Children of six and up want a police car that turns into a robot while they watch. We need a radio-controlled toy police car, 1:18, low and wedge-shaped, that stands up as a robot at one key press and folds back at the next. The robot shows head, chest, arms, legs and feet; the car hides them. It drives, steers and spins on the spot in both forms, on hard indoor floors. The 2.4 GHz handset is a separate product.

Children hold moving toys, force them, and lift them by whatever sticks out. None of that may break the toy or leave it out of step. The cells must stay shut in without a tool, and opening their cover must leave no loose screw.

The maker is a toy moulder. Its line works by hand with screwdrivers and small presses, so nothing may need timing or adjusting there. Moving cores in moulds are costly and must earn their place.

| Item | Target or limit |
|---|---|
| Volume | 200,000 a year |
| Car | at most 260 long, 110 wide, 75 mm high |
| Robot | 170 to 220 high, at most 180 mm across |
| Mass with cells | at most 400 g |
| Supply | 4.5 V, three AA cells (IEC LR6, up to 14.5 × 50.5 mm) |
| Play on one set | 0.5 h |
| Speed | at least 0.5 m/s |
| Change of form | at most 2 s each way |
| Slope, standing and driving | 10° |
| Lifted by any part | carries its own weight |
| Safety | EN 71-1, EN IEC 62115 |
| Price ex works, without cells and handset | 10 US dollars |

## Design

**What the brief asks in numbers**

I size at the 400 g limit, which is 3.9 N. On a 10° slope the toy needs 0.7 N plus about 0.2 N of rolling drag. On 33 mm tyres that is about 7 mN m at each of two driven wheels.

For the lift I budget 95 g of moving body: 54 g in the nose and both arms, 26 g in the cabin with the head, 15 g in the torso. Its moment about the cabin hinge is greatest near the start, when everything lies flat.

**How a car becomes a robot**

| Question | Chosen | Set aside, and why |
|---|---|---|
| Raising the body | Four-bar: cabin and torso are the long links, the nose joins them | One hinge: the nose ends up pointing at the ceiling, with no torso under it |
| Steering | A motor for each rear wheel, and a caster | Steered front wheels: they leave the floor with the arms |
| Driving the lift | Crank and link | A gear on the hinge: the hinge is 51.5 mm up, so a 34-tooth gear would stand about 8 mm out of the deck |
| Moving the arms | Bevel gears turned by the nose's own motion | A motor each: 17 g apiece, more electronics, and wires across moving joints |

The last row is also where the price decides: three motors do everything.

The cabin turns 90° and the torso about 102°. The nose moves 90 mm back and 123 mm up and ends level, as the chest. The head hangs under the cabin's front and comes up through a notch in the bonnet. The cabin's front edge then stands 191 mm high.

Cells, motors and board stay in the base. With 255 g at about 25 mm height and 95 g at about 130 mm, the centre of gravity is near 53 mm. It lies about 27 mm inside the nearest tipping line, so the robot should tip near 27°.

**Lifting without breaking**

At the start the nose and arms act 107 mm from the cabin hinge: 0.054 × 9.81 × 0.107 = 0.057 N m. Cabin and torso bring this to about 0.08. The link has a 9 mm lever on the cabin and 5 mm on the crank, so the crank needs 0.044 N m. I allow 0.07 in mid-stroke.

A 130-size motor gives 0.9 mN m rated. Five stages of 10 to 34 teeth make 454:1, and at 90% a stage the crank gets 0.24 N m. Unloaded, its 120° stroke takes 0.76 s.

Stall is the danger. It would put 0.8 N m on the crank and 94 N on the last gear's teeth, about 90 MPa over a 7 mm face in module 0.5. That is too much for acetal. So the output gear drives through a toothed clutch, pressed by a 42 N spring. On a 3.9 mm radius, with 35° flanks and some 8° of friction, the teeth give 0.15 N m; sliding in the mesh should bring it to 0.2. The link then sees about 40 N, where its lever on the crank is shortest.

In the robot the weight's lever on the hinge falls to 16.5 mm. Nose and arms then ask 0.009 N m there, 0.005 at the crank and 0.01 mN m at the motor, a hundredth of its rated torque, so friction should hold them up. There is no brake.

**Wheels that are also hands**

The nose turns 90° against the cabin. A 12-tooth pinion at each end of a hexagonal shoulder shaft drives a 14-tooth bevel on the lower arm bar, which swings 77°. The upper bar keeps the arm parallel. With 34 mm bars the mirrors reach 159 mm across.

A forced arm clicks over a small spring clutch in the neck at about 20 N mm. It has six notches for six flats, and the bar bevels sit on two flats, so with the bars swung to their stops the gears go together in step.

Lifted by a mirror, the toy puts 3.9 N about 53 mm from the hub of the upper bar: 207 N mm. If that 3.4 × 2.5 mm bar took it all, it would see 58 MPa. That is near acetal's limit, and a hard wrench would pass it. By a door's rear end, 96 mm from that hub in the car, it would see 106 MPa, far too much for acetal. Slender bars that fold into the car are the price of the shape, so both upper bars are die-cast in zinc, which yields above 200 MPa. This costs 4 g and some money. But 200 MPa is reached at some 7 N on a door's rear end, so before release the bars must still be sized for a hard wrench, and their pins and the ABS lugs around them for that and for these lifts. The model doesn't have those sizes yet.

The front tyres hang 1.5 mm above the floor, so they don't scrub when the arms sag.

**Driving**

Each rear wheel has three stages of 10 to 29 teeth, 24.4:1. The motor's 0.9 mN m becomes 16 mN m, twice the need. At 12,000 rpm unloaded the wheel turns at 492 rpm, or 0.85 m/s.

**Pieces and how they are made**

At 200,000 a year moulding pays for nearly everything.

| Family | Material | Process and what it asks |
|---|---|---|
| Body, chassis, gearboxes, armour | ABS | Injection moulded; walls mostly 1.2 to 1.4 mm, draft; side cores mainly for hinge bores and the intakes |
| Rims | ABS | Moulded, metallised, hub masked |
| Gears, crank, link, lower arm bars, clutches, caster | Acetal | Injection moulded; runs on steel with little grease |
| Upper arm bars | Zinc alloy ZP5 | Die-cast, trimmed, painted black with the holes masked |
| Lenses | PS | Moulded in tinted resin |
| Tyres | Natural rubber | Pressed, stretched over lugs |
| Pins, axles | C10C steel wire, 2 mm | Cut or cold-headed, knurled |
| Output and shoulder shafts | 11SMnPb30 | Sawn from drawn hexagon wire |
| Clutch spring | Spring steel | Coiled |
| Receiver board | FR4 | Printed board with two copper layers |

Pins are pressed into one part and run in holes of about 2.1 mm in the next. One headed pin, 7.6 mm long, serves ten places. Ball bearings would add cost at these loads and bring nothing.

Bought parts are the motors, cells, switches, lamps, connectors, contacts, gear shafts, washer and clip, the battery door's screw and nut, and thread-forming screws in two lengths.

**Power and wires**

The cells lie across the floor behind a door. Its M2 screw is necked and stays in the door; its nut is staked into the chassis. The slide switch cuts all drives. The board has one 2 A resettable fuse and a 0.5 A one for each motor. Every lead to the board ends in a keyed plug, and no wire crosses a joint.

**Assembly and service**

1. Fit contacts, lamps, nut and switch to the chassis.
2. Lay the gear trains in their trays, close the lids and screw both boxes down.
3. Fit and plug the board; try the drives.
4. Pin on cabin bracket and link; add rear body and feet.
5. Add cabin with head, torso, nose and shoulder shaft, then arms and rear wheels.
6. Load the cells.

For repair, two screws free the cabin from its bracket and four from below free the rear body. That opens the board, the wiring and both gearboxes.

**Check against the brief**

| Target | Verdict |
|---|---|
| 200,000 a year | Not shown: the processes suit it, but mould cavities and hands on the line must be worked out |
| 1:18 car, 260 × 110 × 75 | Met: 232 × 97 × 66 mm |
| Robot 170 to 220 high, 180 across | Met: 191 and 159 mm |
| 400 g | Estimated 350 g; to be weighed |
| 4.5 V, three AA | Met: the largest cells take 43.5 of the bay's 43.8 mm, and leave 2.4 mm lengthwise for the springs |
| 0.5 h | About 1 A driving needs 0.5 A h; to be tested |
| 0.5 m/s | 0.85 unloaded; to be tested |
| 2 s | 1 to 1.5 s expected; to be tested on used cells |
| One key press each way | Limit switches are drawn; the board's program, which must obey them, isn't in the model yet |
| Drives, steers, spins in both forms | Both stand on the caster and two separately driven wheels; to be tried on hard floors |
| 10° slope | Tips near 27° by estimate, torque twice the need; to be tested, also parked: if it rolls, the drives need a brake |
| Lifted by any part | Not met yet: the zinc arm bars see up to 58 MPa by a mirror and 106 by a door's rear end, and yield above 200, but their pins and lugs are not yet sized for these lifts; to be tested once they are |
| Forced or held | Not met yet: a hard wrench can still bend or break an arm bar, or break its lugs. Two clutches, and a fuse for each motor; slip torques to be tested, as they depend on grease. The lift keeps step, as its switches feel the crank itself; a slipped arm should click back at the next change, which needs a trial |
| Cells shut in, no loose screw | Met: a screwdriver opens it, and the screw's 2 mm thread can't drop through the door's 1.65 mm hole |
| No timing or adjusting on the line | Met, with the arm bars held on their stops: 3° past their place, where a tooth is 26° |
| EN 71-1, EN IEC 62115 | To be tested, drops above all |
| 10 dollars | Not costed; served by three motors, plain bearings and moulded gears |

Weak spots still open: no brake on the lift and arms without a latch, to be added if either lets go in tests. There is only 3.6 mm of air under the car's folded chest, which suits hard floors and not carpet.

design.py (build123d, millimetres) builds the pieces and their assembly, and ends with product, the parts list, where each made piece names the folder of its shop programs. Its other words: bodies: what moves as one, the first standing still; joins: how the copies of a body hold; joints: a tree, each at 0 in the pose drawn; stops: copies that meet at the end of a range; loops: pins that close a linkage; couples: gears, screws, belts and cables; rolls: how it runs on the floor; cables: drawn only; order: each copy with the way it comes from, and how far; show: about six seconds of the product at work; along: threaded on before the wire is fixed; bends: pressed aside as the other moves; yearly: how many are made in a year; spec: the ratings, loads, sizes and flows of such a product; drives: what moves each axis. Part 1 of 3:

FILE: design.py
"""Radio-controlled police car, 1:18, that stands up as a robot.

x is to the robot's left, y to the tail, z up; the origin lies on the floor under the rear axle.
Body panels are drawn where they lie in the car, torso and head where they stand in the robot.
"""
from functools import cache
from math import acos, atan, atan2, cos, degrees, dist, hypot, pi, radians, sin, sqrt, tan

from build123d import *


# Moulding and fastening
WALL, SKIN, DRAFT = 1.2, 1.4, 1.0
SCREW_D, PILOT_D, CLEAR_D, BOSS_D = 2.3, 1.8, 2.6, 4.6  # thread-forming screws
PIN_D, RUN_D, PRESS_D = 2.0, 2.1, 1.97  # steel pins, the holes that they run in, and those that take their knurls
DOWEL_D, DOWEL_HOLE, POST_SEAT = 2.2, 2.3, 0.5  # moulded dowels match a gearbox's halves, and the chassis's posts enter its tray this far

# Axes, as (y, z) in the car
AXLE_Z, WHEELBASE, TYRE_D, TYRE_W = 16.5, 124, 33, 12
REAR_WHEEL_X, FRONT_WHEEL_X = 35.5, 32.2  # inner faces of the tyres
FRONT_AXLE = (-WHEELBASE, AXLE_Z + 1.5)  # the caster carries the nose; the arms sag 1.3 at most, so the front tyres don't scrub in a turn
CABIN_HINGE, TORSO_HINGE, SHOULDER = (-21, 51.5), (-62, 44.5), (-128, 35)
CHEST_PIN_Y = -157
LIFT = 90  # degrees from car to robot
BAR_L = 34
LOWER_ROOT, UPPER_ROOT = (23, SHOULDER[0]), (27, -141)  # (x, y) of the arm bars' pivots
BEVEL_M, SHOULDER_TEETH, BAR_TEETH, BEVEL_TOE = 0.6, 12, 14, 0.66  # the teeth begin at this share of the cone
SHOULDER_AF, SHOULDER_RUN_D, PINION_BACK, PINION_SOCKET = 2, 2.4, 5.6, 5.5  # the shoulder shaft is a hexagon, and bottoms in its pinions
SHOULDER_L = 2 * (LOWER_ROOT[0] + PINION_SOCKET)
SPREAD = LIFT * SHOULDER_TEETH / BAR_TEETH

SHOULDER_UP = (CABIN_HINGE[0] + SHOULDER[1] - CABIN_HINGE[1], CABIN_HINGE[1] + CABIN_HINGE[0] - SHOULDER[0])
RISE = (SHOULDER_UP[0] - SHOULDER[0], SHOULDER_UP[1] - SHOULDER[1])
CHEST_PIN = (CHEST_PIN_Y, TORSO_HINGE[1] - RISE[1] / 2 - (CHEST_PIN_Y + RISE[0] / 2 - TORSO_HINGE[0]) * RISE[0] / RISE[1])
CHEST_PIN_UP = (CHEST_PIN[0] + RISE[0], CHEST_PIN[1] + RISE[1])

# Bonnet
BONNET = [
    (-187, (0, 18.0), (6, 17.6), (30.5, 13.5), (32.2, 13.6), (38, 11.5), (43, 8), (45.4, -4)),
    (-178, (0, 24.4), (7, 24.0), (30.5, 18.6), (32.2, 19.2), (38, 17.5), (43, 13), (45.4, -4)),
    (-169, (0, 29.4), (8, 29.3), (30.3, 24.0), (32.0, 25.4), (38, 23.6), (43, 17.5), (45.4, -4)),
    (-160, (0, 33.4), (10, 33.2), (29, 29.2), (30.8, 31.0), (38, 29.2), (43.2, 21.5), (45.4, -4)),
    (-147, (0, 37.8), (12, 38.0), (27.6, 34.8), (29.5, 36.5), (38, 35.0), (43.4, 26), (45.4, -4)),
    (-136, (0, 40.8), (12, 40.8), (29.5, 38.6), (31.3, 39.6), (38, 38.8), (43.2, 30), (45.4, -4)),
    (-120, (0, 43.2), (12, 43.0), (33, 42.0), (35, 42.5), (38.5, 42.0), (43, 33), (45.4, -4))]
BONNET_CROWNS = (0, 0.025, 0, 0.05, 0.06, 0)
BONNET_PLAN = [(0, -183.2), (9, -180.4), (31, -169.6), (31.6, -172.4), (38, -170.4, 4), (43, -161, 8), (48, -150), (48, -110)]
BONNET_REAR = [(7.4, -161.4), (10, -154), (10.8, -146), (10.8, -137.2), (22, -132.4), (35, -124.6), (50, -124), (50, -100)]
NOSE_Z, MOUTH_X, SEAM_X = 12, 30.6, 36.2
FENDER_SEAM = [(-147.6, 8.4), (-147.2, 26.2, 22), (-138, 35.4), (-137.6, 44)]
MOUTH = [(MOUTH_X + 0.3, 10), (MOUTH_X, 22.4), (9, 20.2), (0, 19.4)]
NOTCH_CHEEK = [(9.5, -156), (11.4, -156), (12.6, -138.5), (10.2, -138.5)]
NOSE_VENT = [(12.6, -163.5), (27, -150.5), (26.2, -145.5), (13.4, -159)]
HEADLAMP, LAMP_HOLE = [(33, -169.2), (36.6, -167.8), (41, -151), (39.6, -142.8), (38, -143.4), (34.6, -156)], (37.6, -157)
GRILLE_BLADE, BLADE_Z = [(0, -183.3), (9, -180.5), (31.2, -169.6), (32.4, -171.8), (10, -182.9), (0, -185.4)], 15.4
UPPER_FIN = [(8.2, -180.9, 16), (12.4, -179.2, 16), (13, -183.4, 16), (9.4, -184, 16), (8.3, -179.4, 22.4), (9.7, -179, 22.2), (8.6, -181.4, 21), (9.9, -181, 21)]
LOWER_FIN = [(10, -180.4, 16.2), (13.6, -178.9, 16.2), (13.8, -183.1, 16.2), (10.6, -183.6, 16.2), (12, -180.8, 12.1), (13.4, -180.2, 12.1), (13.6, -182.9, 12.1), (12.2, -183.2, 12.1)]  # a slanted strut
NOSE_SCREWS, NOSE_SEAT_Z = [(27, -160.5), (38.4, -152.4)], 12.8

# Splitter, with the frame that carries the chest pins, the shoulder shaft and the arm bars
# Its rear corners and the canards end 4.5 short of the fenders' seam, and are ramped, so that the wheel wells swing past
SPLITTER = [(0, -183.5), (11, -183), (15.5, -185.4), (31, -177.5), (42.4, -168.5), (46, -158), (46, -152), (39.4, -148.6), (15.5, -148.6), (15.5, -170), (0, -170)]
SPLITTER_Z = NOSE_Z - SKIN
MOUTH_WALL = [(0, -179.4), (8, -176.8), (29.6, -166.2), (29, -165), (7.5, -175.5), (0, -178)]
CANARD = [(-165, 11), (-162.5, 19.5), (-157.5, 21.8), (-152.4, 15), (-152.1, 11)]
CANARD_ARCH = [(-158.6, 10), (-157.8, 15.2, 1), (-155.2, 15.2, 1), (-154.4, 10)]
CANARD_FRONT = [(39.6, -170, 11), (41.6, -169, 11), (45.9, -160, 11), (44.2, -160, 11), (44.4, -160, 20.4), (45.5, -160, 20.4), (42.6, -164, 19), (43.6, -164.4, 19)]
CORNER_BLOCK = [(29, -177.6), (31, -177.2), (35.8, -173.5), (35.4, -171.6), (28.6, -173.6)]
FRAME_X, SHELF_Z = (15.5, 17.8), (24.6, 26.6)
FRAME_BACK = -124.6  # in the robot, two ribs under the windscreen land here
FRAME_ARM = [(-171.8, 11), (-171.4, 20.6), (-163, 25, 2), (-141, 34), (-131.5, 38.2, 2), (FRAME_BACK - 0.2, 38.2, 2.6), (FRAME_BACK, SHELF_Z[0]), (-139, SHELF_Z[0]), (-147, 21), (-148.5, 11)]
BAR_SHELF = [(17, -145), (29.5, -144, 2), (29.5, -134.5), (26.2, -124.8, 2), (17, -124.8)]
BEARING_D, BEARING_TOP = 5.6, 29.3

# Arms
LOWER_BAR_Z, UPPER_BAR_Z, BAR_EYE_D, BAR_POST_D = (22.1, 24.5), (26.65, 29.15), 4.8, 3.4
BAR_HUB_L, TIP_HUB_L, BAR_BORE, LUG_T, FORK_T, END_PLAY = 6.2, 4.4, 2.08, 3.5, 1.5, 0.05  # each pivot is a long hub or a fork, and tilts a degree at most
BAR_SAG, BAR_DROP = 1, 3.6  # the lower bar passes 1.6 under the upper bar's fork, and its tip dips under the cabin's edge as that swings by
BAR_SIDE = [(-1, 0), (10, 0), (14, BAR_SAG), (BAR_L - 8, BAR_SAG), (BAR_L - 3, BAR_DROP), (BAR_L + 1, BAR_DROP)]
LOWER_HUB_Z, UPPER_HUB_Z = LOWER_BAR_Z[1] - BAR_DROP - TIP_HUB_L, UPPER_BAR_Z[0] + BAR_HUB_L
BEVEL_BACK = SHOULDER[1] - BEARING_TOP - END_PLAY
BAR_KEY_D, BAR_KEY_FLATS, STAKE_D, STAKE_H, STAKE_PIN_D = 3, 2.3, 3.6, 0.5, 2.2  # on two flats the bevel gear goes on only in time with its bar
LOWER_BAR = [(-1.6, 0), (0.9, 7), (0.9, BAR_L - 6), (-1.6, BAR_L), (2.2, BAR_L), (6.2, BAR_L - 6), (6.2, 5), (2.2, 0)]
UPPER_BAR_X, SPUR_L, SPUR_W, OVERRUN = (-1, 2.4), 6.6, 3, 3  # the lower bar's spur meets the frame this many degrees past the spread
ARM = [
    (-152, (0, 39), (33.5, 38.6), (38, 36.5), (43.4, 26), (44.3, 14), (45.0, -4)),
    (-138, (0, 40), (33.5, 39.6), (38, 38.2), (43.4, 30), (44.5, 14), (45.2, -4)),
    (-122, (0, 41), (34.5, 40.6), (38.6, 39.8), (43.6, 33.5), (44.8, 14), (45.4, -4)),
    (-104, (0, 42), (33.4, 41.4), (37.6, 38.6), (42.0, 33), (43.4, 14), (44.6, -4)),
    (-92, (0, 43), (32.6, 42.4), (37.0, 39.2), (41.2, 34), (41.4, 14), (44.6, -4)),
    (-66, (0, 44), (31.6, 43.4), (36.2, 40.2), (41.2, 36), (40.9, 14), (44.6, -4)),
    (-40, (0, 45), (30.8, 44.2), (35.4, 41.0), (40.8, 37.4), (41.2, 14), (44.6, -4))]
ARM_CROWNS = (0, 0, 0.05, 0, 0)
DOOR = [(-94.4, 14.5), (-58.5, 14.5), (-52.7, 28), (-44.5, 37.8), (-44.8, 44), (-104, 44), (-103.5, 38.4), (-100.9, 33), (-97.3, 26)]
CARRIER = [*FENDER_SEAM, (-104.3, 44), (-103.8, 38.4), (-101.2, 33), (-97.6, 26), (-94.7, 14.2), (-58.8, 14.2), (-60.7, 8.4)]
WELL_R, WELL_X, WELL_FOOT, WELL_BLEND = 17.6, 30, 13, 3
FIST_D, FIST_X, AXLE_BOSS_D = 7.2, 24.6, 4.6
DOOR_POST = [(-94.7, 14.6), (-97.5, 26), (-100, 31), (-101.8, 31), (-99.1, 26), (-96.3, 14.6)]
DOOR_WEB, WEB_X = [(-95.6, 14.65), (-80, 14.65), (-80, 22), (-91, 33), (-100.8, 30.8), (-98.4, 26)], (33.6, 35)
POST_TIES = [(-106.4, -95.6, 17.2), (-107, -97.2, 22), (-105.4, -100.1, 29.35)]  # from y, to y, z: ribs tie the door post to the wheel well
SILL_TOE, SILL_TOE_X = [(-66.2, 8.9), (-63, 8.9), (-63, 10.3), (-66.2, 10.3)], 35.6
DOOR_SCREWS = [(-84, 18.6), (-93.5, 28.6)]
MIRROR_Y, MIRROR_Z, MIRROR_X = -96.5, (42, 45.8), (39.6, 46.4)
MIRROR_STALK = [(SEAM_X, 2.4, 40), (SEAM_X, 2.4, 38.8), (39.2, 2.2, 36.2), (40.2, 1.7, 43), (42.8, 1.5, 42.4)]  # x, half its width, z
KNUCKLES, WRIST = [(-135, 12.9, 1), (-126, 12.9, 1), (-126, 20.4, 1), (-135, 20.4, 1)], [(-122, 12.9, 1), (-109, 12.9, 1), (-109, 18.6, 1), (-122, 18.6, 1)]
FINGER_GROOVES, WRIST_GROOVES, WELL_GROOVES = (14.8, 18.5), (-117, -114.5, -112), (27.4, 29.6, 31.8)  # their z, y and z
FENDER_TAB = [(-147, 8.8), (-144.8, 8.8), (-144.8, 18.4, 0.6), (-146.9, 18.4)]

# Cabin
CABIN = [
    (-164, (0, 32.4), (20, 31.0), (30, 28.5), (39, 14)),
    (-146, (0, 38.4), (22, 37.2), (32, 34.0), (40, 18)),
    (-136, (0, 42.6), (28, 39.4), (34, 36.8), (40, 22)),
    (-122, (0, 47.0), (32.6, 42.6), (35.6, 40.9), (40, 26)),
    (-104, (0, 52.0), (29.4, 48.4), (32.4, 46.8), (39.6, 28)),
    (-86, (0, 55.3), (25, 53.5), (28.8, 51.8), (39.4, 28)),
    (-66, (0, 56.2), (24, 54.8), (28.4, 53.2), (39, 28)),
    (-44, (0, 55.8), (23, 54.5), (28.4, 52.8), (38.4, 28)),
    (-19, (0, 54.4), (21, 53.4), (27, 51.5), (37, 28))]
CABIN_CROWNS = (0.012, 0.06, 0.01)
CABIN_PLAN = [(6.9, -160.9, 1.2), (9.5, -154), (10.3, -146), (10.3, -136.4), (22, -131.6), (35, -123.8), (41, -122), (41, -41.6), (24.7, -41.6), (24.7, CABIN_HINGE[0] - 1.2), (20.4, CABIN_HINGE[0] - 1.2), (20.4, -25.4),
              (11, -25.4), (11, CABIN_HINGE[0] - 1)]
CABIN_SILL = [(-127, 20), (-126.5, 40.6), (-112, 40.6), (-97, 40.3), (-45.4, 40.9), (-42, 50.4), (-15, 50.4), (-15, 20)]
WINDSCREEN = [(0, -134.6), (10, -134), (21, -129.6), (32, -121.6), (28.4, -104), (23.6, -85.5), (0, -87.5)]
SIDE_WINDOW = [(35, -113.5), (32.2, -101), (30.5, -92), (29.4, -84), (29, -66), (29.2, -43.8), (42, -55), (42, -113.5)]
WINDOW_SILL = [(-115, 41.6), (-97, 41.4), (-42, 42.2), (-42, 58), (-115, 58)]
WINDOW_BARS = [[(28, -103), (28, -102), (37, -96), (37, -97)], [(27, -55.4), (27, -54.4), (36, -48.8), (36, -49.8)]]
COWL, ROOF_SCOOP = [(8.8, -145.4), (9.2, -135.2)], [(0, -58), (5, -57), (11, -40), (11, -27)]
SCOOP_TOP = [(4, -52, 56.9), (8.6, -40, 57), (8.6, -28.4, 56.6)]
COWL_RIDGE = [(0.7, -145), (1.6, -135.6)]
WIPERS = [[(-1, -133.6), (20, -128.8), (19.7, -127.8), (-1.2, -132.5)], [(-21, -128.6), (-4, -132.8), (-3.8, -131.7), (-20.7, -127.6)]]
LINING, LINING_RIBS = [(4.6, -96.5), (18.2, -96.5), (18.2, -80), (19.6, -63), (14.6, -57.6), (4.6, -72)], (-89.5, -87.2, -84.9, -82.6)  # two ribbed strips under the roof
GLASS_STEP = 0.3  # the windows lie this far under the pillars
BRACKET_Z, BRACKET_SEAT_Z, BRACKET_RIB_Z, BRACKET_SCREW = (47.7, 49), (47.1, 48.4), 52.2, (22.5, -45.5)
BOSS_RIB_Y = (-53.8, -41.8)  # a rib through each of the roof's bosses stands on the bracket
UPRIGHT_STOP = [(-118.6, 0), (-115.4, 0), (-111, 12), (-122, 12)]  # y, and z above the face that meets the frame
NECK_SCREW, NECK_Z = (5.5, -119.5), (36.6, 38)
CABIN_STOP = [(26.6, -63.6), (32, -63.6), (32, -61.8), (26.6, -61.8)]  # lands on the chassis's cheek
HINGE_POST_X, HINGE_LUG_X, FORK_X, LINK_EYE = (11.8, 16.2), (16.6, 19), [(-13, -10.6), (-8, -5.5)], (-37, 50.2)  # the link's lever about the hinge is 9 in the car and 13 in the robot
BRACKET_X = 24.8
BRACKET = [(BRACKET_X, -54.4, 1.5), (BRACKET_X, -41.4), (HINGE_LUG_X[1] + 1, -39.4), (HINGE_LUG_X[1], -27), (HINGE_LUG_X[0] - 3, -27), (8, -31)]

# Light bar
LIGHT_Y, LIGHT_Z, LIGHT_PEG_X, LIGHT_FOOT_X, LIGHT_BLOCK_X, LIGHT_END_X = -75, 62.4, 11, 15, 6.5, 21.5
LENS = (11, 7.4)  # deep, high
PLINTH, LIGHT_GROOVES, LIGHT_GROOVE_PITCH = (7.8, 7), 9, 1.25  # half its width, half its depth

# Head, as it stands in the robot: outline (x, z), and how much of it is left at each y
HEAD = [(0, 162.2), (3.9, 162.6), (6.9, 165.6), (8, 171), (7.4, 177), (4.4, 181.4), (0, 182.8)]
HEAD_MID, HEAD_SPLIT = 170.4, -49
FACE = [(HEAD_SPLIT, 1, 1), (-52.4, 0.95, 0.96), (-55.2, 0.79, 0.87), (-57.2, 0.52, 0.71), (-58.2, 0.2, 0.5)]
SKULL = [(HEAD_SPLIT, 1, 1), (-46, 0.95, 0.96), (-43.5, 0.8, 0.85), (-41.8, 0.5, 0.6)]
HELMET_CREST = [(0.5, 172), (1.5, 174.4), (4.6, 175.6), (7.3, 178), (5.2, 181.2), (3.6, 178), (1.4, 176.4), (0.6, 179.4)]
CHEEK_GUARD = [(4, 163.4), (5.6, 163.6), (7.6, 166.4), (8.1, 171.4), (7, 171), (4, 166.8)]
EYE, CHIN = [(1.4, 170.8), (4.6, 170.8), (5.8, 172.8), (2, 172.4)], [(2.4, 163.2), (3.4, 164), (3.2, 165.6), (0, 165.8)]
MASK, HELMET_RIDGE = [(0, 166.4), (2.8, 166.2), (5.2, 169.8), (0, 170)], [(1.4, 180), (2, 182.6), (0, 183.3)]
NOSE_RIDGE, BROW_GEM, CHEEK_STUD = [(0.3, 166.6), (0.5, 169.6)], [(0, 173.6), (1, 175), (0, 176.2)], [(3.4, 166.2), (5.2, 165.8), (6, 167.4), (5.2, 168.2)]
EAR = [(6.2, 165.4), (7.8, 165.6), (8.9, 168.4), (8.6, 172), (7.2, 172.6)]
FACE_SCREW_Z, FACE_SCREW_Y, NECK_TOP = 158, -43.2, 163.4

# Arm clutch: it holds the shoulder shaft to the neck with 20 N mm, four times what the arms ask, and clicks over either way when a hand forces them:
# its two springs are mirror images, and the notches' flanks are too flat to wedge the one that leads.
# It has a notch for each flat of the shaft, so it can't be put together out of time
DRUM_X, DRUM_R, DRUM_BORE_R, NOTCHES, NOTCH_DEPTH, NOTCH_FLANK = (-15.2, -10.4), 6.5, 4.9, 6, 0.3, 25
PAWL_W, PAWL_T, PAWL_R, PAWL_ANGLE, PAWL_NOSE_R, PAWL_PRELOAD, PAWL_SPOKE = 3, 0.85, 4.2, 135, 0.9, 0.1, 1.6
PAWL_SEAT_R, SPOKE_ANGLE = DRUM_BORE_R + NOTCH_DEPTH - PAWL_NOSE_R, PAWL_ANGLE - 90

# Torso, as it stands in the robot. Its front: z, and y at each x of TORSO_RIBS
TORSO_RIBS = (0, 9, 17, 30)
TORSO_FRONT = [(36, -65.4, -65.2, -65, -64.6), (52, -67.6, -67.2, -66.8, -65.2), (67, -71, -68.6, -67.4, -64.6), (82, -78.6, -76.4, -73.4, -69), (94, -81.2, -79.8, -75.2, -69.6),
               (99, -80.6, -79.2, -74.6, -68.6), (110, -83, -81, -76.4, -69.4), (121, -83.6, -81.4, -77, -70.6), (130, -81.6, -80.2, -76.6, -71)]
TORSO = [(17.4, 127.2), (19.8, 119), (19.4, 101), (22.2, 99.8), (22, 88.6), (19, 86), (20.8, 78), (26.2, 67.4), (26.2, 43), (24.6, 39.8), (12, 39.8), (11.6, 62), (6.6, 67.4)]
TORSO_BACK = [(-71, 132), (-71, 107), (-66.6, 103.5), (-66, 88), (-59, 72), (-56.6, 58), (-56.8, 42.6), (-59.6, 39.4), (-59.6, 30), (-40, 30), (-40, 132)]
NECK_LUG_X, LEG_LUG_X = (11.2, 15.1), 22.2
NECK_GUSSET = [(-80, 126.6), (-72.2, 126.6), (-72.6, 122), (-78, 110), (-80, 110)]
SCALLOP = [(9.6, -70), (8.4, -76.4), (0, -78.4)]
HIP_BLOCK, BELLY_BAND = [(6.3, 95.4), (7.4, 90), (10.6, 90), (12.4, 96.2)], [(0, 98.8), (6.2, 99.4), (8.6, 101.4), (9.4, 99.8), (6.2, 97.2), (0, 96.4)]
FLANK_PLATES = [([(18.7, 112.4), (20.5, 111.6), (20.3, 101.6), (18.6, 101.6)], -73.4), ([(18.5, 85), (20.3, 85.2), (21.8, 78.6), (20, 78.4)], -68.6)]  # outline, front y
ARMOUR_T = 1.3
CHEST_ARMOUR = [(17, 126.8), (17.4, 124.2), (22.8, 123.4), (22.8, 121.8), (19.4, 118), (14.8, 114.4), (12.6, 108), (8.4, 105.4), (5.8, 100.2), (0, 99.6)]
CHEST_RIDGES = [[(12, 125.6), (16.2, 125.6), (16.6, 123.2), (20.8, 122.4), (18.4, 118.8), (9.6, 113.6), (8.8, 114.8), (12, 118)],
                [(4, 103.4), (6.4, 108.4), (11.4, 110.6), (10.8, 108.6), (7.4, 106.4), (5, 101.2)]]
CREST = [(5, 125.4), (10.4, 125), (10.6, 119), (5, 115.2), (0, 111.6)]
CREST_GEM = [(4.4, -82.6, 124.6), (9.6, -81, 123.8), (9.6, -81.2, 119.4), (0, -83, 112.8), (0, -87, 122), (4.6, -85.8, 122.4), (0, -86, 114)]
WAIST_ARMOUR = [(5.8, 95), (7, 89.6), (11, 89.6), (13, 96.6), (22.4, 98.6), (22, 89.4), (14.6, 84), (8.4, 81.6), (6.2, 77.4), (4.6, 82), (2.6, 83.6)]
WAIST_RIDGE = [(16.6, 96.4), (21.4, 97.4), (21.1, 90.4), (17.4, 91.4), (15.4, 94)]
BELT = [(0, 85), (7, 84), (15, 87), (17, 89), (12, 88.4), (6.2, 88.4), (4.8, 94)]
THIGH_ARMOUR = [(9.2, 81.2), (14.4, 83.2), (20.6, 67.2), (13.6, 67.2)]
GROIN_PLATE, GROIN_PEG = [(2.4, 83.2), (4.3, 81.8), (5.2, 78.4), (4.2, 71.6), (0, 69.4)], (0, 77)
GROIN_RIDGE = [(1.8, 82.2), (3.2, 80.6), (2.8, 72.6), (0, 71)]
SHIN_ARMOUR = [(13.2, 66.8), (26.3, 66.6), (26.3, 50.4), (24, 50), (23.4, 41.6, 2), (18, 41), (12.6, 41.6, 2)]
ANKLE_PAD = [(21.4, 50), (23, 49.2), (22.8, 43.4), (21.8, 42.8), (20.6, 44.6), (20.6, 48.6)]
SHIN_LAMES = [(61, 66.2, 25.7), (54.6, 60.2, 25.7), (48.6, 53.8, 23.2), (42.6, 47.8, 22.6)]  # from z, to z, outer x
CHEST_PEG, CREST_PEG, WAIST_PEG, THIGH_PEG, SHIN_PEGS = (8, 111), (3.6, 120), (17, 93), (13.2, 75.4), [(19, 62), (18, 47)]
PEG_D = 2.4

# Rear body
TAIL = [
    (-66, (0, 52.2), (17, 51.9), (29, 49.4), (33.2, 42.0), (35.4, 40.8), (40.4, 37.0), (41.4, 16), (44.4, -4)),
    (-44, (0, 52.3), (17, 52.0), (28.2, 50.6), (33.2, 42.3), (35.4, 41.0), (40.6, 37.6), (41.8, 16), (45.0, -4)),
    (-27, (0, 52.3), (17, 52.0), (26, 50.2), (34.4, 40.6), (38.2, 39.2), (42.4, 36.0), (45.6, 18), (47.0, -4)),
    (-11, (0, 51.8), (16, 51.4), (25, 49.8), (31.4, 44.2), (35.4, 44.0), (44.4, 40.4), (47.8, 24), (48.6, -4)),
    (7, (0, 50.2), (12, 49.8), (21, 48.2), (27, 44.8), (32, 46.0), (44.6, 42.4), (48.2, 26), (49.0, -4)),
    (25, (0, 47.4), (9, 46.8), (16, 43.8), (23, 42.4), (33, 45.2), (43, 42.6), (46.6, 27), (47.6, -4)),
    (45, (0, 42.0), (8, 41.4), (15, 39.0), (22, 38.0), (33, 41.6), (41, 39.0), (44.4, 27), (45.4, -4))]
TAIL_CROWNS = (0, 0.03, 0, 0, 0.05, 0.04, 0)
TAIL_SIDE = [(-60.2, 8.2), (-57.8, 14.8), (-52, 28), (-43.8, 37.6), (-43.4, 42), (-40.8, 55), (29, 55), (41, 27), (41.4, 8.2)]
TAIL_CUT = [(21.5, 4), (22.5, 13), (39.6, 25.5), (46, 25.6), (46, 4)]
TAIL_OPENING = [(32.4, -70), (32.4, -47), (26.8, -47), (26.8, -42.6), (25.2, -40), (25.2, -21.4), (20.4, -21.4), (20.4, -17.8), (11, -17.8), (11, CABIN_HINGE[0] + 0.4)]
JAMB = [(-62.4, 8.2), (-61.4, 34), (-57, 38.4), (-40, 39), (-39, 8.2)]
REAR_ARCH_R = 19
CLUTCH_ROOM = [(24, -48), (30.2, -48), (30.2, -40), (24, -40)]  # the left jamb is notched for the lift's clutch
INTAKE = [(-53.4, 13), (-40, 13), (-34, 25), (-25.5, 34.4), (-39, 35.8), (-47.2, 27)]
SILL_LIP = [(-59.8, 8.3), (-20, 8.3), (-20, 10), (-59.2, 9.8)]
TAIL_SCREWS, TOWER_Z = [(34.4, -24), (27, 24)], 22
FIN = [(-13, 50.8), (-4, 53.6), (27, 56), (27.3, 46.6)]
LOUVRES = [(-7, 17, 50.6), (2, 14.4, 49.6), (11, 12, 48.4)]  # y, x, z
DECK_CHANNEL = [(35.2, -24), (37.8, -24), (35.6, -2), (33.4, 13), (35.6, 31), (15.4, 31), (17.4, 23.4), (26.4, 12), (32, -4)]
QUARTER_SCOOP, DECK_STEP = [(27.4, -23), (29.6, -38), (33.4, -27.4)], 0.5
WING_TENON = [(-1.1, 28.4), (1.1, 28.4), (1.1, 31.4), (-1.1, 31.4)]
WING_PEG, WING_FOOT = (40.2, 26.4), [(38.4, 23.8, 1), (42, 23.8), (42, 29), (38.4, 29, 1)]  # each end plate stands on the deck, pegged and cemented
WING = [(0, 33.5), (14, 32.6), (20, 34.4), (42, 32.4), (42, 41), (20, 43), (0, 42.4)]
WING_Z = 52.2
WING_PLATE = [(21.6, 42), (29.6, WING_Z), (31.5, 54.4), (42.8, 55), (42, WING_Z), (41, 50.6), (27.6, 41.4)]
WING_PYLON = [(27.6, 45.8), (27.4, WING_Z), (27.6, 56.2), (46.8, 55.8), (46.8, 54.8), (41.8, WING_Z), (35.6, 45.4)]

# Feet and caster
FLOOR_Z = (4.1, 5.3)
FOOT_X, TOE_Y = 26.2, -100
FOOT_SIDE = [(-85, 5.3), (-84.4, 12.4), (-78.6, 15.4), (-75.4, 25, 5), (-70.4, 28), (-68, 32.4), (-65.6, 33), (-64.2, 37.3), (-62.6, 37.3)]
FOOT_RIB = [(-84.2, 12), (-82.4, 18), (-79.6, 20.6), (-78.6, 25.4), (-74.6, 30.4), (-70.6, 32), (-68.6, 35.6), (-64.6, 35.6), (-69, 24), (-76, 12)]
FOOT_PAD = [(-80, 13), (-78.4, 22), (-75, 22.6), (-75, 13)]
LEG_WALL = [(-66.8, 32.4), (-66.2, 36.2), (-65.2, 36.5), (-64, 45.4), (-62.7, 45.4), (-62.5, 32.4)]
INSTEP = [(-78.4, 15), (-76.4, 25.8, 5), (-71, 28.6), (-70, 26), (-75, 15)]
ANKLE = [(11.4, -70.2, 28), (25, -70.2, 28), (12, -65.4, 30), (24.6, -65.4, 30), (15, -66.2, 36.4), (21.6, -66.2, 36.4), (15, -64, 36.4), (21.6, -64, 36.4)]
ANKLE_NOTCH = [(15, -70.6), (21.6, -70.6), (18.3, -67.9)]
ANKLE_WEDGE, ANKLE_WEDGE_X = [(1.5, -71.2, 27.2), (1.5, -69.8, 27.2), (0.2, -68.7, 32.4), (0.2, -67.8, 32.4)], (14.6, 22)
ANKLE_RIVETS = [(16.8, -66.9), (19.8, -66.9)]
PAD_RECESS = [(15, -81), (20.8, -81), (20.8, -78.55), (15, -78.55)]
FOOT_BAR, FOOT_PEAK = [(-74, 25.6), (-73.6, 27.6), (-70.2, 29.2), (-69.6, 27.6)], [(3.6, -70.4, 28.4), (3.6, -69, 28.4), (0.2, -67.8, 34), (0.2, -66.4, 34)]
SOLE = [(12.4, -82), (12.8, -92), (16.2, TOE_Y, 1.5), (25.6, TOE_Y, 1.5), (26.1, -82)]
TOE = [(13.4, -82, 8.5), (25.8, -82, 8.5), (16.8, -98.6, 8.5), (24.8, -98.6, 8.5), (15, -82, 12.8), (24.4, -82, 12.8), (16.4, -91, 11.4), (24, -91, 11.4)]
TOE_CAP = [(14.6, -77, 11), (24, -77, 11), (15.6, -87.4, 11), (23, -87.4, 11), (16.4, -77, 17.2), (22.2, -77, 17.2), (17, -83.4, 15.6), (21.6, -83.4, 15.6)]
TOE_RIDGE = [(19.6, -97, 8.8), (22, -97, 8.8), (17.6, -87, 11.4), (23.2, -87, 11.4), (20, -95, 10.5), (21.6, -95, 10.5), (18.4, -88, 12.3), (22.4, -88, 12.3)]
TOE_STEP = [(10.4, -79), (10.8, -85.6), (16, -86), (16, -79)]
TOE_ROOM = [(14, -83, 5), (24.6, -83, 5), (17.2, -98.2, 5), (24.2, -98.2, 5), (16.2, -83, 10.8), (23.2, -83, 10.8), (17.4, -90.4, 9.8), (23, -90.4, 9.8), (17.8, -97.6, 7.2), (23.8, -97.6, 7.2)]
BRIDGE_POCKET = [(0.7, -86.4), (6.8, -86.4), (6.1, -89.6), (0.7, -89.6)]
FOOT_SCREW, CUP_D, CUP_Z = (19.4, -79), 7.2, (6.1, 7.3)  # the screws under the floor sit in cups
CASTER_Y, TRAIL, ROLLER_D, ROLLER_W, BRIDGE_Z = -94, 4.5, 8, 3, (9.9, 15.4)
SWIVEL_TOP, SWIVEL_BOSS_D, COLLAR_D = 14.5, 4.4, 3.4  # the yoke swivels on a steel pin and bears on a small collar
YOKE_X = 3.7

# Wheels
RIM_D, RIM_HUB_Z, SPOKES, TREADS = 27, 1.4, 5, 36
STRETCH, LUG_H = 0.35, 0.6  # the tyre is stretched over lugs on the rim

# Chassis
FLOOR = [(26.2, -84), (26.2, -73), (33, -71.5), (33, -60.5), (37.6, -60), (40, -52), (40, -34), (39, -20), (34.4, -18), (34.4, 19), (40, 22), (40, 28)]
DIFFUSER = [(27.5, 4.1), (38.6, 24.2), (37.3, 24.2), (26.6, 5.3), (26.4, 4.1)]
CELL_D, CELL_L, CELL_PITCH = 14.3, 50.3, 14.6  # IEC LR6, size AA
BAY_X, BAY_Y, BAY_TOP = 27.5, (-64.8, -20.8), 20.2
CELL_Z, CELL_YS = 12.8, [sum(BAY_Y) / 2 + k * CELL_PITCH for k in (-1, 0, 1)]
CONTACT_T, CONTACT_NIB, TAB_W, TAB_OFFSET = 0.4, 0.8, 3, 3.5
DOOR_TABS, DOOR_SCREW = (-25, -52), (-33, -42.8)
CAPTIVE_L, CAPTIVE_NECK, LIP_D, NUT_AF, NUT_H, NUT_Z = 7, (1.4, 3.5), 1.65, 4, 1.6, 10.2  # the door's M2 screw is necked: it is screwed through a thin lip, which then keeps it
NUT_POCKET, NUT_LIP_D, NUT_LIP_T, NUT_RIM = NUT_AF - 0.04, 2.8, 0.8, 0.6  # the pocket's rim is heat-staked over the nut, which so stays in when the screw is out or pushes on it
NAIL_NOTCH = (1.6, 5)
SILL_REST = [(32.5, -65.4), (38, -65.4), (38, -63.2), (32.5, -63.2)]  # in the car a toe on each arm's sill lies on it, which also sets the nose level
CHEEK_X, CHEEK_TOP = (26.4, 29.4), 48.4
CHEEK = [(-71, 4.3), (-68.4, 45.4), (-65.6, CHEEK_TOP), (-59, CHEEK_TOP, 2), (-56.8, 44), (-55.6, 4.3)]
FLOOR_RIB_X, FLOOR_RIB = 13, [(-82.6, 4.6), (-82, 10), (-76.5, 13), (-73, 20.6), (-65.4, 21), (-65.4, 4.6)]
SWITCH_SIZE, SWITCH_KNOB, SWITCH_PITCH, SWITCH_TRAVEL = (6.7, 12.7, 6.4), (3.9, 5), 4.7, 2.2  # SS-12D10
SWITCH_AT, SWITCH_Z, SWITCH_SCREW_Y = (33.2, -40), 8.6, 9
SWITCH_TOP = SWITCH_Z + SWITCH_SIZE[2]
LAMP_AT, LAMP_Z = (34.6, -55.5), 8.6  # T-1 lamp
BOARD, BOARD_Y, BOARD_Z, BOARD_T, BOARD_SCREW = (48, 34), 17, 30, 1.2, (16, 26.5)
BOARD_FRONT, BOARD_REST = (58, 21), (21.4, 5)  # its front is wider, for the sockets, and lies on two posts of the drive gearbox
# JST wire-to-board connectors: pitch, the socket's length beyond its end pins, its width, its height, its pins' offset, and the height when mated
JST = {"XH": (2.5, 2.45, 5.75, 7, 0.5, 9.8), "PH": (2, 1.95, 4.5, 6, 0.55, 8), "ZH": (1.5, 1.5, 3.5, 4.5, 0.45, 5.6)}
SOCKETS = {"battery": ("XH", 2, 24.8, 4.8), "right motor": ("PH", 2, 25.4, 12.6), "left motor": ("PH", 2, -25.4, 11.3), "lift motor": ("PH", 2, -25.4, 4.2),
           "left lamp": ("ZH", 2, 20.8, 19.4), "right lamp": ("ZH", 2, -25.4, 17.6), "limits": ("ZH", 4, -20.8, 20.8)}  # series, ways, x, y

# Gearing
MODULE, SHIFT, BACKLASH = 0.5, 0.3, 0.09
PINION_TEETH, DRIVE_TEETH, LIFT_TEETH = 10, 29, 34
HUB_D, PINION_BORE = 4.1, 1.95
GEAR_W, GEAR_BORE, PINION_L, DRIVE_CLUSTER_L, LIFT_CLUSTER_L, LIFT_LAST_L, AXLE_GEAR_L = 1.9, 2.1, 3.5, 6, 4.5, 9.8, 2.6
DRIVE_STEP, LIFT_STEP = (MODULE * (PINION_TEETH + z) / 2 for z in (DRIVE_TEETH, LIFT_TEETH))
DRIVE_RATIO, LIFT_RATIO = DRIVE_TEETH / PINION_TEETH, LIFT_TEETH / PINION_TEETH
MOTOR_D, MOTOR_FLATS, MOTOR_L, MOTOR_RPM = 20, 15, 25, 12000  # 130 can
DRIVE_X = (16.1, 18.4, 22.3)  # where first cluster, second cluster and axle gear begin
DRIVE_CHAMBER_X, DRIVE_MOTOR_X, DRIVE_SHAFT_X, DRIVE_SHAFT_L = (15.9, 25.2), 14.4, 13.7, 14
DRIVE_SCREW, DRIVE_DOWEL, FLANGE = (29.8, 15), (29.8, 7.6), 2
SHAFT_SEAT_D, SHAFT_END_ROOM = 2.05, 0.3  # gear shafts lie in blind seats, which take ISO 2338's longest pin
REAR_AXLE_X, FRONT_AXLE_X = 14.6, 26.7
CRANK_AXIS, CRANK_R, LINK_L = (-46, 36.5), 13, 27.6
LIFT_Z, LIFT_MOTOR_X = CRANK_AXIS[1], -1
LIFT_B, LIFT_A, LIFT_M = (CRANK_AXIS[0] + k * LIFT_STEP for k in (1, 2, 3))
LIFT_X, OUTPUT_X, OUTPUT_L, DOG_X, JOURNAL_X = (1.4, 3.7, 6, 8.3), 10.8, 7, 10.6, 3.3
LIFT_SHAFT_X, LIFT_SHAFT_L, LIFT_CHAMBER_X, LIFT_END_X = (-0.5, 1), 20, 18.8, 28
THRUST_RIBS = [(LIFT_A - 6, LIFT_A + 11, 10.55, 12.1), (LIFT_B - 2.4, LIFT_B + 2.05, 0.5, 3.65), (LIFT_B - 1.95, LIFT_A + 3, 18.2, 19.6),
               (CRANK_AXIS[0] - 11, CRANK_AXIS[0], 7.4, DOG_X - 0.1), (CRANK_AXIS[0] - 11, CRANK_AXIS[0] + 4.6, 0.5, JOURNAL_X)]
LIFT_SCREWS, LIFT_DOWELS = [(-17, -28.5), (23.6, -29), (5, -59.4)], [(-10.6, -28.6), (24.4, -35.6)]
HEX_AF, HEX_X = 2.5, (-4.3, 17.7)
CRANK_X, CRANK_HUB_D, CRANK_BOSS_L, LINK_X, FINGER_R, FINGER_L = (-8, -5.6), 6.1, 5.2, (-10.4, -8.2), 6.4, 6.6
CRANK_EYE_R, CRANK_OVERRUN = 2.8, 0.5  # past the car's place, the crank's eye lands on a post
LIMIT_AT, LIMIT_H, LEAF_T, LEAF_PUSH = (-3.2, -30.6), 4.2, 0.15, 0.8  # the finger bears 9.6 from the leaf's root: 210 MPa

# Lift clutch: a clip on the dog's hub holds the spring at 42 N. Greased, and with the gear sliding in its mesh, the teeth ride over at 0.2 N m;
# the weight asks 0.044 of the crank at the start and 0.07 at most
DOG_TEETH, DOG_TEETH_R, DOG_RISE, DOG_RAMP, DOG_T, DOG_D, DOG_HUB_D, DOG_END_X = 8, (3.1, 4.7), 0.7, 35, 1.5, 10, 5.2, 29.4
OUTPUT_WEB, OUTPUT_RECESS_D = 2.4, 11.6
SPRING_D, SPRING_WIRE, SPRING_L, SPRING_FREE, SPRING_COILS = 8, 1, 8, 12.9, 3.5
SPRING_X, SPRING_WASHER = DOG_X + DOG_T + DOG_RISE + OUTPUT_WEB, (5.3, 10, 1)  # ISO 7089 M5
CLIP_X, CLIP = SPRING_X + SPRING_L + SPRING_WASHER[2], (4, 9, 0.7)  # DIN 6799 4: groove, outside, thickness
CLIP_GROOVE = (CLIP_X - DOG_X - 0.1, CLIP_X - DOG_X + CLIP[2])


# ---------------------------------------------------------------- features


def spot(axis, u, v, h):
    """The point at (u, v) of a sketch across an axis, h along it. Sketches across x are (y, z), across y (x, z), across z (x, y)."""
    return Vector({"x": (h, u, v), "y": (u, h, v), "z": (u, v, h)}[axis])


def whole(half):
    """A symmetric outline from its half."""
    return [*half, *((-p[0], *p[1:]) for p in reversed(half) if p[0])]


def rect(u0, u1, v0, v1, r=0):
    return [(u0, v0, r), (u1, v0, r), (u1, v1, r), (u0, v1, r)]


def polar(centre, r, angle):
    return centre[0] + r * cos(radians(angle)), centre[1] + r * sin(radians(angle))


def inset(corners, d):
    """The outline moved inward by d. A corner is (u, v) or (u, v, radius)."""
    pts = [Vector(*p[:2]) for p in corners]
    way = 1 if sum(a.cross(b).Z for a, b in zip(pts, pts[1:] + pts[:1])) > 0 else -1
    out = []
    for k, p in enumerate(pts):
        a, b = (p - pts[k - 1]).normalized(), (pts[(k + 1) % len(pts)] - p).normalized()
        q = p + Vector(-a.Y - b.Y, a.X + b.X) * (way * d / (1 + a.dot(b)))
        r = corners[k][2] if len(corners[k]) > 2 else 0
        out.append((q.X, q.Y, r and max(r - d * way * (1 if a.cross(b).Z > 0 else -1), 0.2)))
    return out


def outline(points, radii):
    """A closed wire through the points, its corners rounded."""
    ends = []
    for k, (p, r) in enumerate(zip(points, radii)):
        a, b = (points[k - 1] - p).normalized(), (points[(k + 1) % len(points)] - p).normalized()
        half = acos(max(a.dot(b), -1)) / 2
        ends.append((p + a * (r / tan(half)), p + (a + b).normalized() * (r / sin(half) - r), p + b * (r / tan(half))) if r else (p, None, p))
    edges = []
    for (start, mid, end), after in zip(ends, ends[1:] + ends[:1]):
        if mid is not None:
            edges.append(Edge.make_three_point_arc(start, mid, end))
        edges.append(Edge.make_line(end, after[0]))
    return Wire(edges)


def sketch(axis, corners, h):
    return outline([spot(axis, *p[:2], h) for p in corners], [p[2] if len(p) > 2 else 0 for p in corners])


def prism(axis, corners, a, b, draft=DRAFT):
    """The outline extruded from a to b; the draft narrows it toward b."""
    if not draft:
        return Solid.extrude(Face(sketch(axis, corners, a)), spot(axis, 0, 0, b - a))
    return Solid.make_loft([sketch(axis, corners, a), sketch(axis, inset(corners, abs(b - a) * tan(radians(draft))), b)], ruled=True)


def rib(axis, corners, a, b, base, lean=1, draft=DRAFT):
    """The outline extruded from a to b across the mould's pull: it is that thick where its coordinate number `lean` is `base`, and thins away from there."""
    thin = [abs(p[lean] - base) * tan(radians(draft)) * (1 if b > a else -1) for p in corners]
    radii = [p[2] if len(p) > 2 else 0 for p in corners]
    return Solid.make_loft([outline([spot(axis, *p[:2], h + s * t) for p, t in zip(corners, thin)], radii) for h, s in ((a, 1), (b, -1))], ruled=True)


def post(axis, at, d, a, b, draft=0.6):
    """A round boss, peg or hole of diameter d at a; the draft narrows it toward b."""
    plane, length = Plane(spot(axis, *at, a), z_dir=spot(axis, 0, 0, b - a)), abs(b - a)
    if not draft:
        return Solid.make_cylinder(d / 2, length, plane)
    return Solid.make_cone(d / 2, d / 2 - length * tan(radians(draft)), length, plane)


def bore(axis, at, d, a, b):
    return post(axis, at, d, a, b, 0)


def pilot(axis, at, a, b, d=PILOT_D):
    """A pin or screw hole from a to b, with a lead-in at its mouth; a deep screw hole has draft."""
    hole = post(axis, at, d + 0.1, a, b) if d == PILOT_D and abs(b - a) > 6 else bore(axis, at, d, a, b)
    return hole + post(axis, at, d + 0.5, a, a + (0.3 if b > a else -0.3), 45)


def hexagon(across):
    return [polar((0, 0), across / sqrt(3), 60 * k) for k in range(6)]


def two_flats(d, across, a, b):
    """A round key or its hole along z, with two opposite flats."""
    return bore("z", (0, 0), d, a, b) & prism("z", rect(-d, d, -across / 2, across / 2), a, b, 0)


def facets(*points):
    """The faceted block that the points span."""
    return Solid(ConvexPolyhedron(points, mode=Mode.PRIVATE).solid().wrapped)

def arch(centre, r, foot, flare=3):
    """A wheel arch: round on top, spreading by the flare down to the level of its foot."""
    half = r / cos(radians(flare))
    top, low = (half - h * tan(radians(flare)) for h in (r, foot - centre[1]))
    return [(centre[0] - low, foot), (centre[0] - top, centre[1] + r, r - 0.2), (centre[0] + top, centre[1] + r, r - 0.2), (centre[0] + low, foot)]


def flipped(shape):
    return shape.mirror(Plane.YZ)


def pair(*shapes):
    return [*shapes, *map(flipped, shapes)]


def opposite(*shapes):
    """Each shape, and the same turned half round about z."""
    return [*shapes, *(shape.rotate(Axis.Z, 180) for shape in shapes)]


def cut(*shapes):
    add(list(shapes), mode=Mode.SUBTRACT)


def keep(shape):
    add(shape, mode=Mode.INTERSECT)


def stations(rows, count):
    """Sections at even steps, on curves that pass through the rows without overshooting them."""
    at, flat = [r[0] for r in rows], [[c for p in r[1:] for c in p] for r in rows]
    rates = [[(v - u) / (t - s) for u, v in zip(a, b)] for a, b, s, t in zip(flat, flat[1:], at, at[1:])]
    slopes = [rates[0], *([2 * p * q / (p + q) if p * q > 0 else 0 for p, q in zip(a, b)] for a, b in zip(rates, rates[1:])), rates[-1]]
    for i in range(count):
        s = at[0] + (at[-1] - at[0]) * i / (count - 1)
        k = min(sum(s >= t for t in at) - 1, len(at) - 2)
        h = at[k + 1] - at[k]
        t = (s - at[k]) / h
        r = [(1 + 2 * t) * (1 - t) ** 2 * a + t * (1 - t) ** 2 * h * p + t * t * (3 - 2 * t) * b + t * t * (t - 1) * h * q for a, b, p, q in zip(flat[k], flat[k + 1], slopes[k], slopes[k + 1])]
        yield s, list(zip(r[::2], r[1::2]))


def panel(rows, crowns, wall=0.0, count=12):
    """A body lofted along y. A row is y and the (x, z) of each crease from the centre line down the side;
    a crown is how far the strip between two creases bulges, as a share of its width. With wall: the room inside."""
    wires = []
    for y, half in stations(rows, count):
        pts = [Vector(p[0], y, p[1]) for p in inset(whole(half), wall)]
        edges = []
        for a, b, crown in zip(pts, pts[1:] + pts[:1], [*crowns, 0, *crowns[::-1]]):
            crown = min(crown, abs(a.X - b.X) / (a - b).length / 6)  # a steep strip bulges less, and keeps its draft
            edges.append(Edge.make_three_point_arc(a, (a + b) / 2 + Vector(a.Z - b.Z, 0, b.X - a.X) * crown, b) if crown else Edge.make_line(a, b))
        wires.append(Wire(edges))
    return Solid.make_loft(wires)


def layer(form, axis, corners, a, b, outer, inner):
    """The part of an outline that lies between two depths of a form."""
    return (prism(axis, corners, a, b) & form(outer)) - form(inner)


# ---------------------------------------------------------------- nose and arms


@cache
def bonnet_form(wall):
    return panel(BONNET, BONNET_CROWNS, wall)


def bonnet_body(wall):
    return bonnet_form(wall) & prism("z", inset(whole(BONNET_PLAN), wall), NOSE_Z - wall, 46, 3)


def make_bonnet():
    with BuildPart() as bonnet:
        add(bonnet_body(0))
        cut(bonnet_body(SKIN))
        # mouth under the lip
        cut(prism("y", whole(MOUTH), -190, -167.2, 0))
        # grille blade and the four fins that carry it
        add(prism("z", whole(GRILLE_BLADE), BLADE_Z, BLADE_Z + WALL, 0))
        add(pair(facets(*UPPER_FIN), facets(*LOWER_FIN)))
        # cheeks of the notch that the head rises through
        add(pair(prism("z", NOTCH_CHEEK, 40, 29) & bonnet_form(0.7)))
        for at in NOSE_SCREWS:
            add(pair(post("z", at, BOSS_D, NOSE_SEAT_Z + SKIN, 40, -0.6) & bonnet_form(0.7)))
            cut(*pair(pilot("z", at, NOSE_SEAT_Z + SKIN, NOSE_SEAT_Z + SKIN + 10)))
        cut(prism("z", whole(BONNET_REAR), 47, 10, 0.6))
        cut(*pair(prism("x", inset([*FENDER_SEAM, (-110, 44), (-110, 8.4)], -0.9), SEAM_X - 0.6, 50, 0)))
        cut(*pair(prism("z", NOSE_VENT, 42, 24, 0.6)))
        cut(*pair(prism("z", HEADLAMP, 42, 16, 0.6) - bonnet_form(0.4), post("z", LAMP_HOLE, 2.6, 36, 24)))
    return bonnet.part


def make_splitter():
    x0, x1 = FRAME_X
    y, z = CHEST_PIN
    with BuildPart() as splitter:
        add(prism("z", whole(SPLITTER), SPLITTER_Z, NOSE_Z, 0))
        add(prism("z", whole(MOUTH_WALL), NOSE_Z, 21.2))
        add(pair(rib("x", CANARD, 44.7, 46.2, 11, draft=0.6) & prism("z", rect(40, 50, -161.5, -140), 11, 24), facets(*CANARD_FRONT), prism("z", CORNER_BLOCK, 11, 14.4, 6)))
        cut(*pair(rib("x", CANARD_ARCH, 45.6, 47, 10)))
        # frame
        add(pair(rib("x", FRAME_ARM, x0, x1, 11, draft=0.6), prism("z", rect(x0 + 1, x1 + 2.6, y - 4, y + 4), 11, z + 4, 0.6)))
        add(pair(prism("z", BAR_SHELF, *SHELF_Z, 0), post("z", LOWER_ROOT, BEARING_D, SHELF_Z[0], BEARING_TOP), post("z", UPPER_ROOT, BOSS_D, SHELF_Z[0], SHELF_Z[1] - LUG_T)))
        cut(*pair(post("z", LOWER_ROOT, BAR_POST_D + 0.1, SHELF_Z[0], BEARING_TOP, 0.55), pilot("z", UPPER_ROOT, SHELF_Z[1], 20, PRESS_D)))
        # the frame's heel stops the lower bar's spur
        heel = [(x, LOWER_ROOT[1] + (SPUR_W / 2 - (LOWER_ROOT[0] - x) * cos(radians(SPREAD + OVERRUN))) / sin(radians(SPREAD + OVERRUN))) for x in (x0 + 0.14, x1 - 0.14)]
        add(pair(prism("z", [*heel, *((x, FRAME_BACK) for x, _ in heel[::-1])], SHELF_Z[0], LOWER_BAR_Z[0], 0)))
        # each chest pin runs in a saddle from above and one from below, which need no side core
        cut(*pair(rib("x", arch((y, -z), RUN_D / 2, -z - 9, 2), x0 - 1, x1 + 0.1, -z - 9, draft=0.6).mirror(Plane.XY), rib("x", arch((y, z), RUN_D / 2, 9, 2), x1 - 0.4, x1 + 3, 9, draft=0.6)))
        cut(bore("x", SHOULDER, SHOULDER_RUN_D, -20, 20))
        for at in NOSE_SCREWS:
            add(pair(post("z", at, 7, SPLITTER_Z, NOSE_SEAT_Z + SKIN)))
            cut(*pair(post("z", at, 4.9, SPLITTER_Z, NOSE_SEAT_Z), bore("z", at, CLEAR_D, SPLITTER_Z, 16)))
    return splitter.part


def make_lower_bar(staked=True):
    """Pivot on the origin, pointing to the tail. It bows outward, round the torso's waist. Its key is heat-staked over the bevel gear."""
    z0, z1 = LOWER_BAR_Z
    top, tip = SHOULDER[1] - BEVEL_TOE * BEVEL_M * SHOULDER_TEETH / 2, (0, BAR_L)
    with BuildPart() as bar:
        add(prism("z", LOWER_BAR, z0 - BAR_DROP, z1, 0))
        keep(prism("x", [*((y, z0 - drop) for y, drop in BAR_SIDE), *((y, z1 - drop) for y, drop in BAR_SIDE[::-1])], -3, 8, 0))
        add(prism("z", whole([(SPUR_W / 2, 0), (SPUR_W / 2, -SPUR_L, 0.5)]), z0, z1, 0))
        add([bore("z", (0, 0), BAR_EYE_D, z0, z1), bore("z", tip, BAR_EYE_D, z0 - BAR_DROP, z1 - BAR_DROP)])
        add([post("z", (0, 0), BAR_POST_D, z1, BEARING_TOP + END_PLAY, 0.55), post("z", tip, BAR_EYE_D - 0.2, z0 - BAR_DROP, LOWER_HUB_Z)])
        add(two_flats(BAR_KEY_D, BAR_KEY_FLATS, BEARING_TOP + END_PLAY, top))
        add(bore("z", (0, 0), STAKE_D, top, top + STAKE_H) if staked else bore("z", (0, 0), STAKE_PIN_D, top, top + STAKE_H * (STAKE_D / STAKE_PIN_D) ** 2))
        cut(pilot("z", tip, z1 - BAR_DROP, LOWER_HUB_Z, BAR_BORE))
    return bar.part


def make_lower_bar_right(staked=True):
    return flipped(make_lower_bar(staked))


def make_upper_bar():
    """It carries the arm's weight: a long hub at its root, and at its tip the pin that turns in the arm's fork."""
    with BuildPart() as bar:
        with BuildSketch(Plane.XY.offset(UPPER_BAR_Z[0])):
            with Locations((sum(UPPER_BAR_X) / 2, BAR_L / 2)):
                Rectangle(UPPER_BAR_X[1] - UPPER_BAR_X[0], BAR_L)
            with Locations((0, 0), (0, BAR_L)):
                Circle(BAR_EYE_D / 2)
        extrude(amount=UPPER_BAR_Z[1] - UPPER_BAR_Z[0])
        add(post("z", (0, 0), BAR_EYE_D - 0.2, UPPER_BAR_Z[1], UPPER_HUB_Z))
        cut(pilot("z", (0, 0), UPPER_HUB_Z, UPPER_BAR_Z[0], BAR_BORE), pilot("z", (0, BAR_L), *UPPER_BAR_Z[::-1], PRESS_D))
    return bar.part


def make_upper_bar_right():
    return flipped(make_upper_bar())


@cache
def arm_form(wall):
    return panel(ARM, ARM_CROWNS, wall)


def bar_tip(root):
    return root[0], root[1] + BAR_L


def well(wall):
    """The wheel well, wall outside its room: round over the axle, straight below it, and blended into its inner side."""
    y, z = FRONT_AXLE
    x, r = WELL_X + WALL - wall, WELL_R + wall
    side = [(47, r), (x, r - (47 - x) * tan(radians(DRAFT)), WELL_BLEND - WALL + wall)]
    front, rear = ([(p[0], y + s * p[1], *p[2:]) for p in side] for s in (-1, 1))
    top = Solid.revolve(Face(sketch("z", [*rear, (x, y), (47, y)], z)), 180, Axis((0, y, z), (1, 0, 0)))
    return top + prism("z", rear + front[::-1], z, 2, 0)


def bar_lug(root, foot, z0, z1):
    """A lug from x = foot to a bar's tip, where it reaches from z0 to z1."""
    x, y = bar_tip(root)
    r, swell = BAR_EYE_D / 2, (foot - x) * tan(radians(0.6))
    return rib("z", [(foot, y - r - 0.3), (x - r, y - r, 2), (x - r, y + r, 2), (foot, y + r + 0.3)], z0 - swell, z1 + swell, foot, 0, 0.6)


def make_wheel_carrier():
    """Left wheel well with its arch and the sill, the fist that carries the axle, and the lugs for the bars."""
    under, over, lower = UPPER_BAR_Z[0] - END_PLAY, UPPER_BAR_Z[1] + END_PLAY, LOWER_HUB_Z - END_PLAY
    with BuildPart() as carrier:
        add(layer(arm_form, "x", CARRIER, SEAM_X, 47, 0, SKIN))
        add(well(WALL) & prism("x", rect(-150, -100, WELL_FOOT, 45), 48, WELL_X - 1) & arm_form(0.7))
        add(Solid.make_loft([sketch("x", DOOR_POST, 45), sketch("x", [(y + 0.3, z) for y, z, _ in inset(DOOR_POST, 0.12)], WEB_X[0])], ruled=True) & arm_form(0.3))
        add(prism("x", DOOR_WEB, *WEB_X, 0))
        add([prism("x", rect(y0, y1, z, z + WALL), 44, WEB_X[0] + 0.4, 0.6) & arm_form(0.7) for y0, y1, z in POST_TIES])
        add(prism("x", rect(-104, -61.2, 8.55, 9.9), 41.2, 44.6))  # lip of the sill
        add([prism("x", FENDER_TAB, 43.6, 45), prism("x", SILL_TOE, 41, SILL_TOE_X)])
        add(post("x", FRONT_AXLE, FIST_D, WELL_X + 0.5, FIST_X))
        add(prism("x", KNUCKLES, WELL_X + 0.5, WELL_X - 2.4, 8))
        add(prism("x", WRIST, WELL_X + 0.5, WELL_X - 1.6, 8))
        add([bar_lug(UPPER_ROOT, 44, z, z + FORK_T) & arm_form(0.7) for z in (under - FORK_T, over)])
        add((bar_lug(LOWER_ROOT, 44, lower - LUG_T, lower) & arm_form(0.7)) - prism("x", inset(DOOR, -0.25), WEB_X[1], 47, 0))
        cut(well(0))
        add(post("x", FRONT_AXLE, AXLE_BOSS_D, WELL_X + 0.5, FRONT_WHEEL_X + RIM_HUB_Z - 0.1))
        cut(post("x", FRONT_AXLE, FIST_D - 2 * WALL, FIST_X, FRONT_AXLE_X + 0.1), bore("x", FRONT_AXLE, RUN_D, FIST_X, 36))
        cut(*(post("x", (y, 16.6), 1.2, WELL_X - 2.4, WELL_X - 1.6) for y in (-133, -130.5)))
        cut(*(prism("x", rect(-136, -128.2, z - 0.3, z + 0.3), WELL_X - 2.5, WELL_X - 1.8) for z in FINGER_GROOVES))
        cut(*(prism("x", rect(y - 0.4, y + 0.4, 12, 20), WELL_X - 1.7, WELL_X - 1) for y in WRIST_GROOVES))
        cut(*(prism("x", rect(FRONT_AXLE[0] - 4, FRONT_AXLE[0] + 4, z - 0.45, z + 0.45), WELL_X - 0.1, WELL_X + 0.35) for z in WELL_GROOVES))
        cut(bore("z", bar_tip(LOWER_ROOT), PRESS_D, lower - 5, lower + 1), bore("z", bar_tip(UPPER_ROOT), BAR_BORE, under - 2, over + 2))
        cut(*(bore("x", at, CLEAR_D, 32, 37) for at in DOOR_SCREWS))
    return carrier.part


def make_wheel_carrier_right():
    return flipped(make_wheel_carrier())
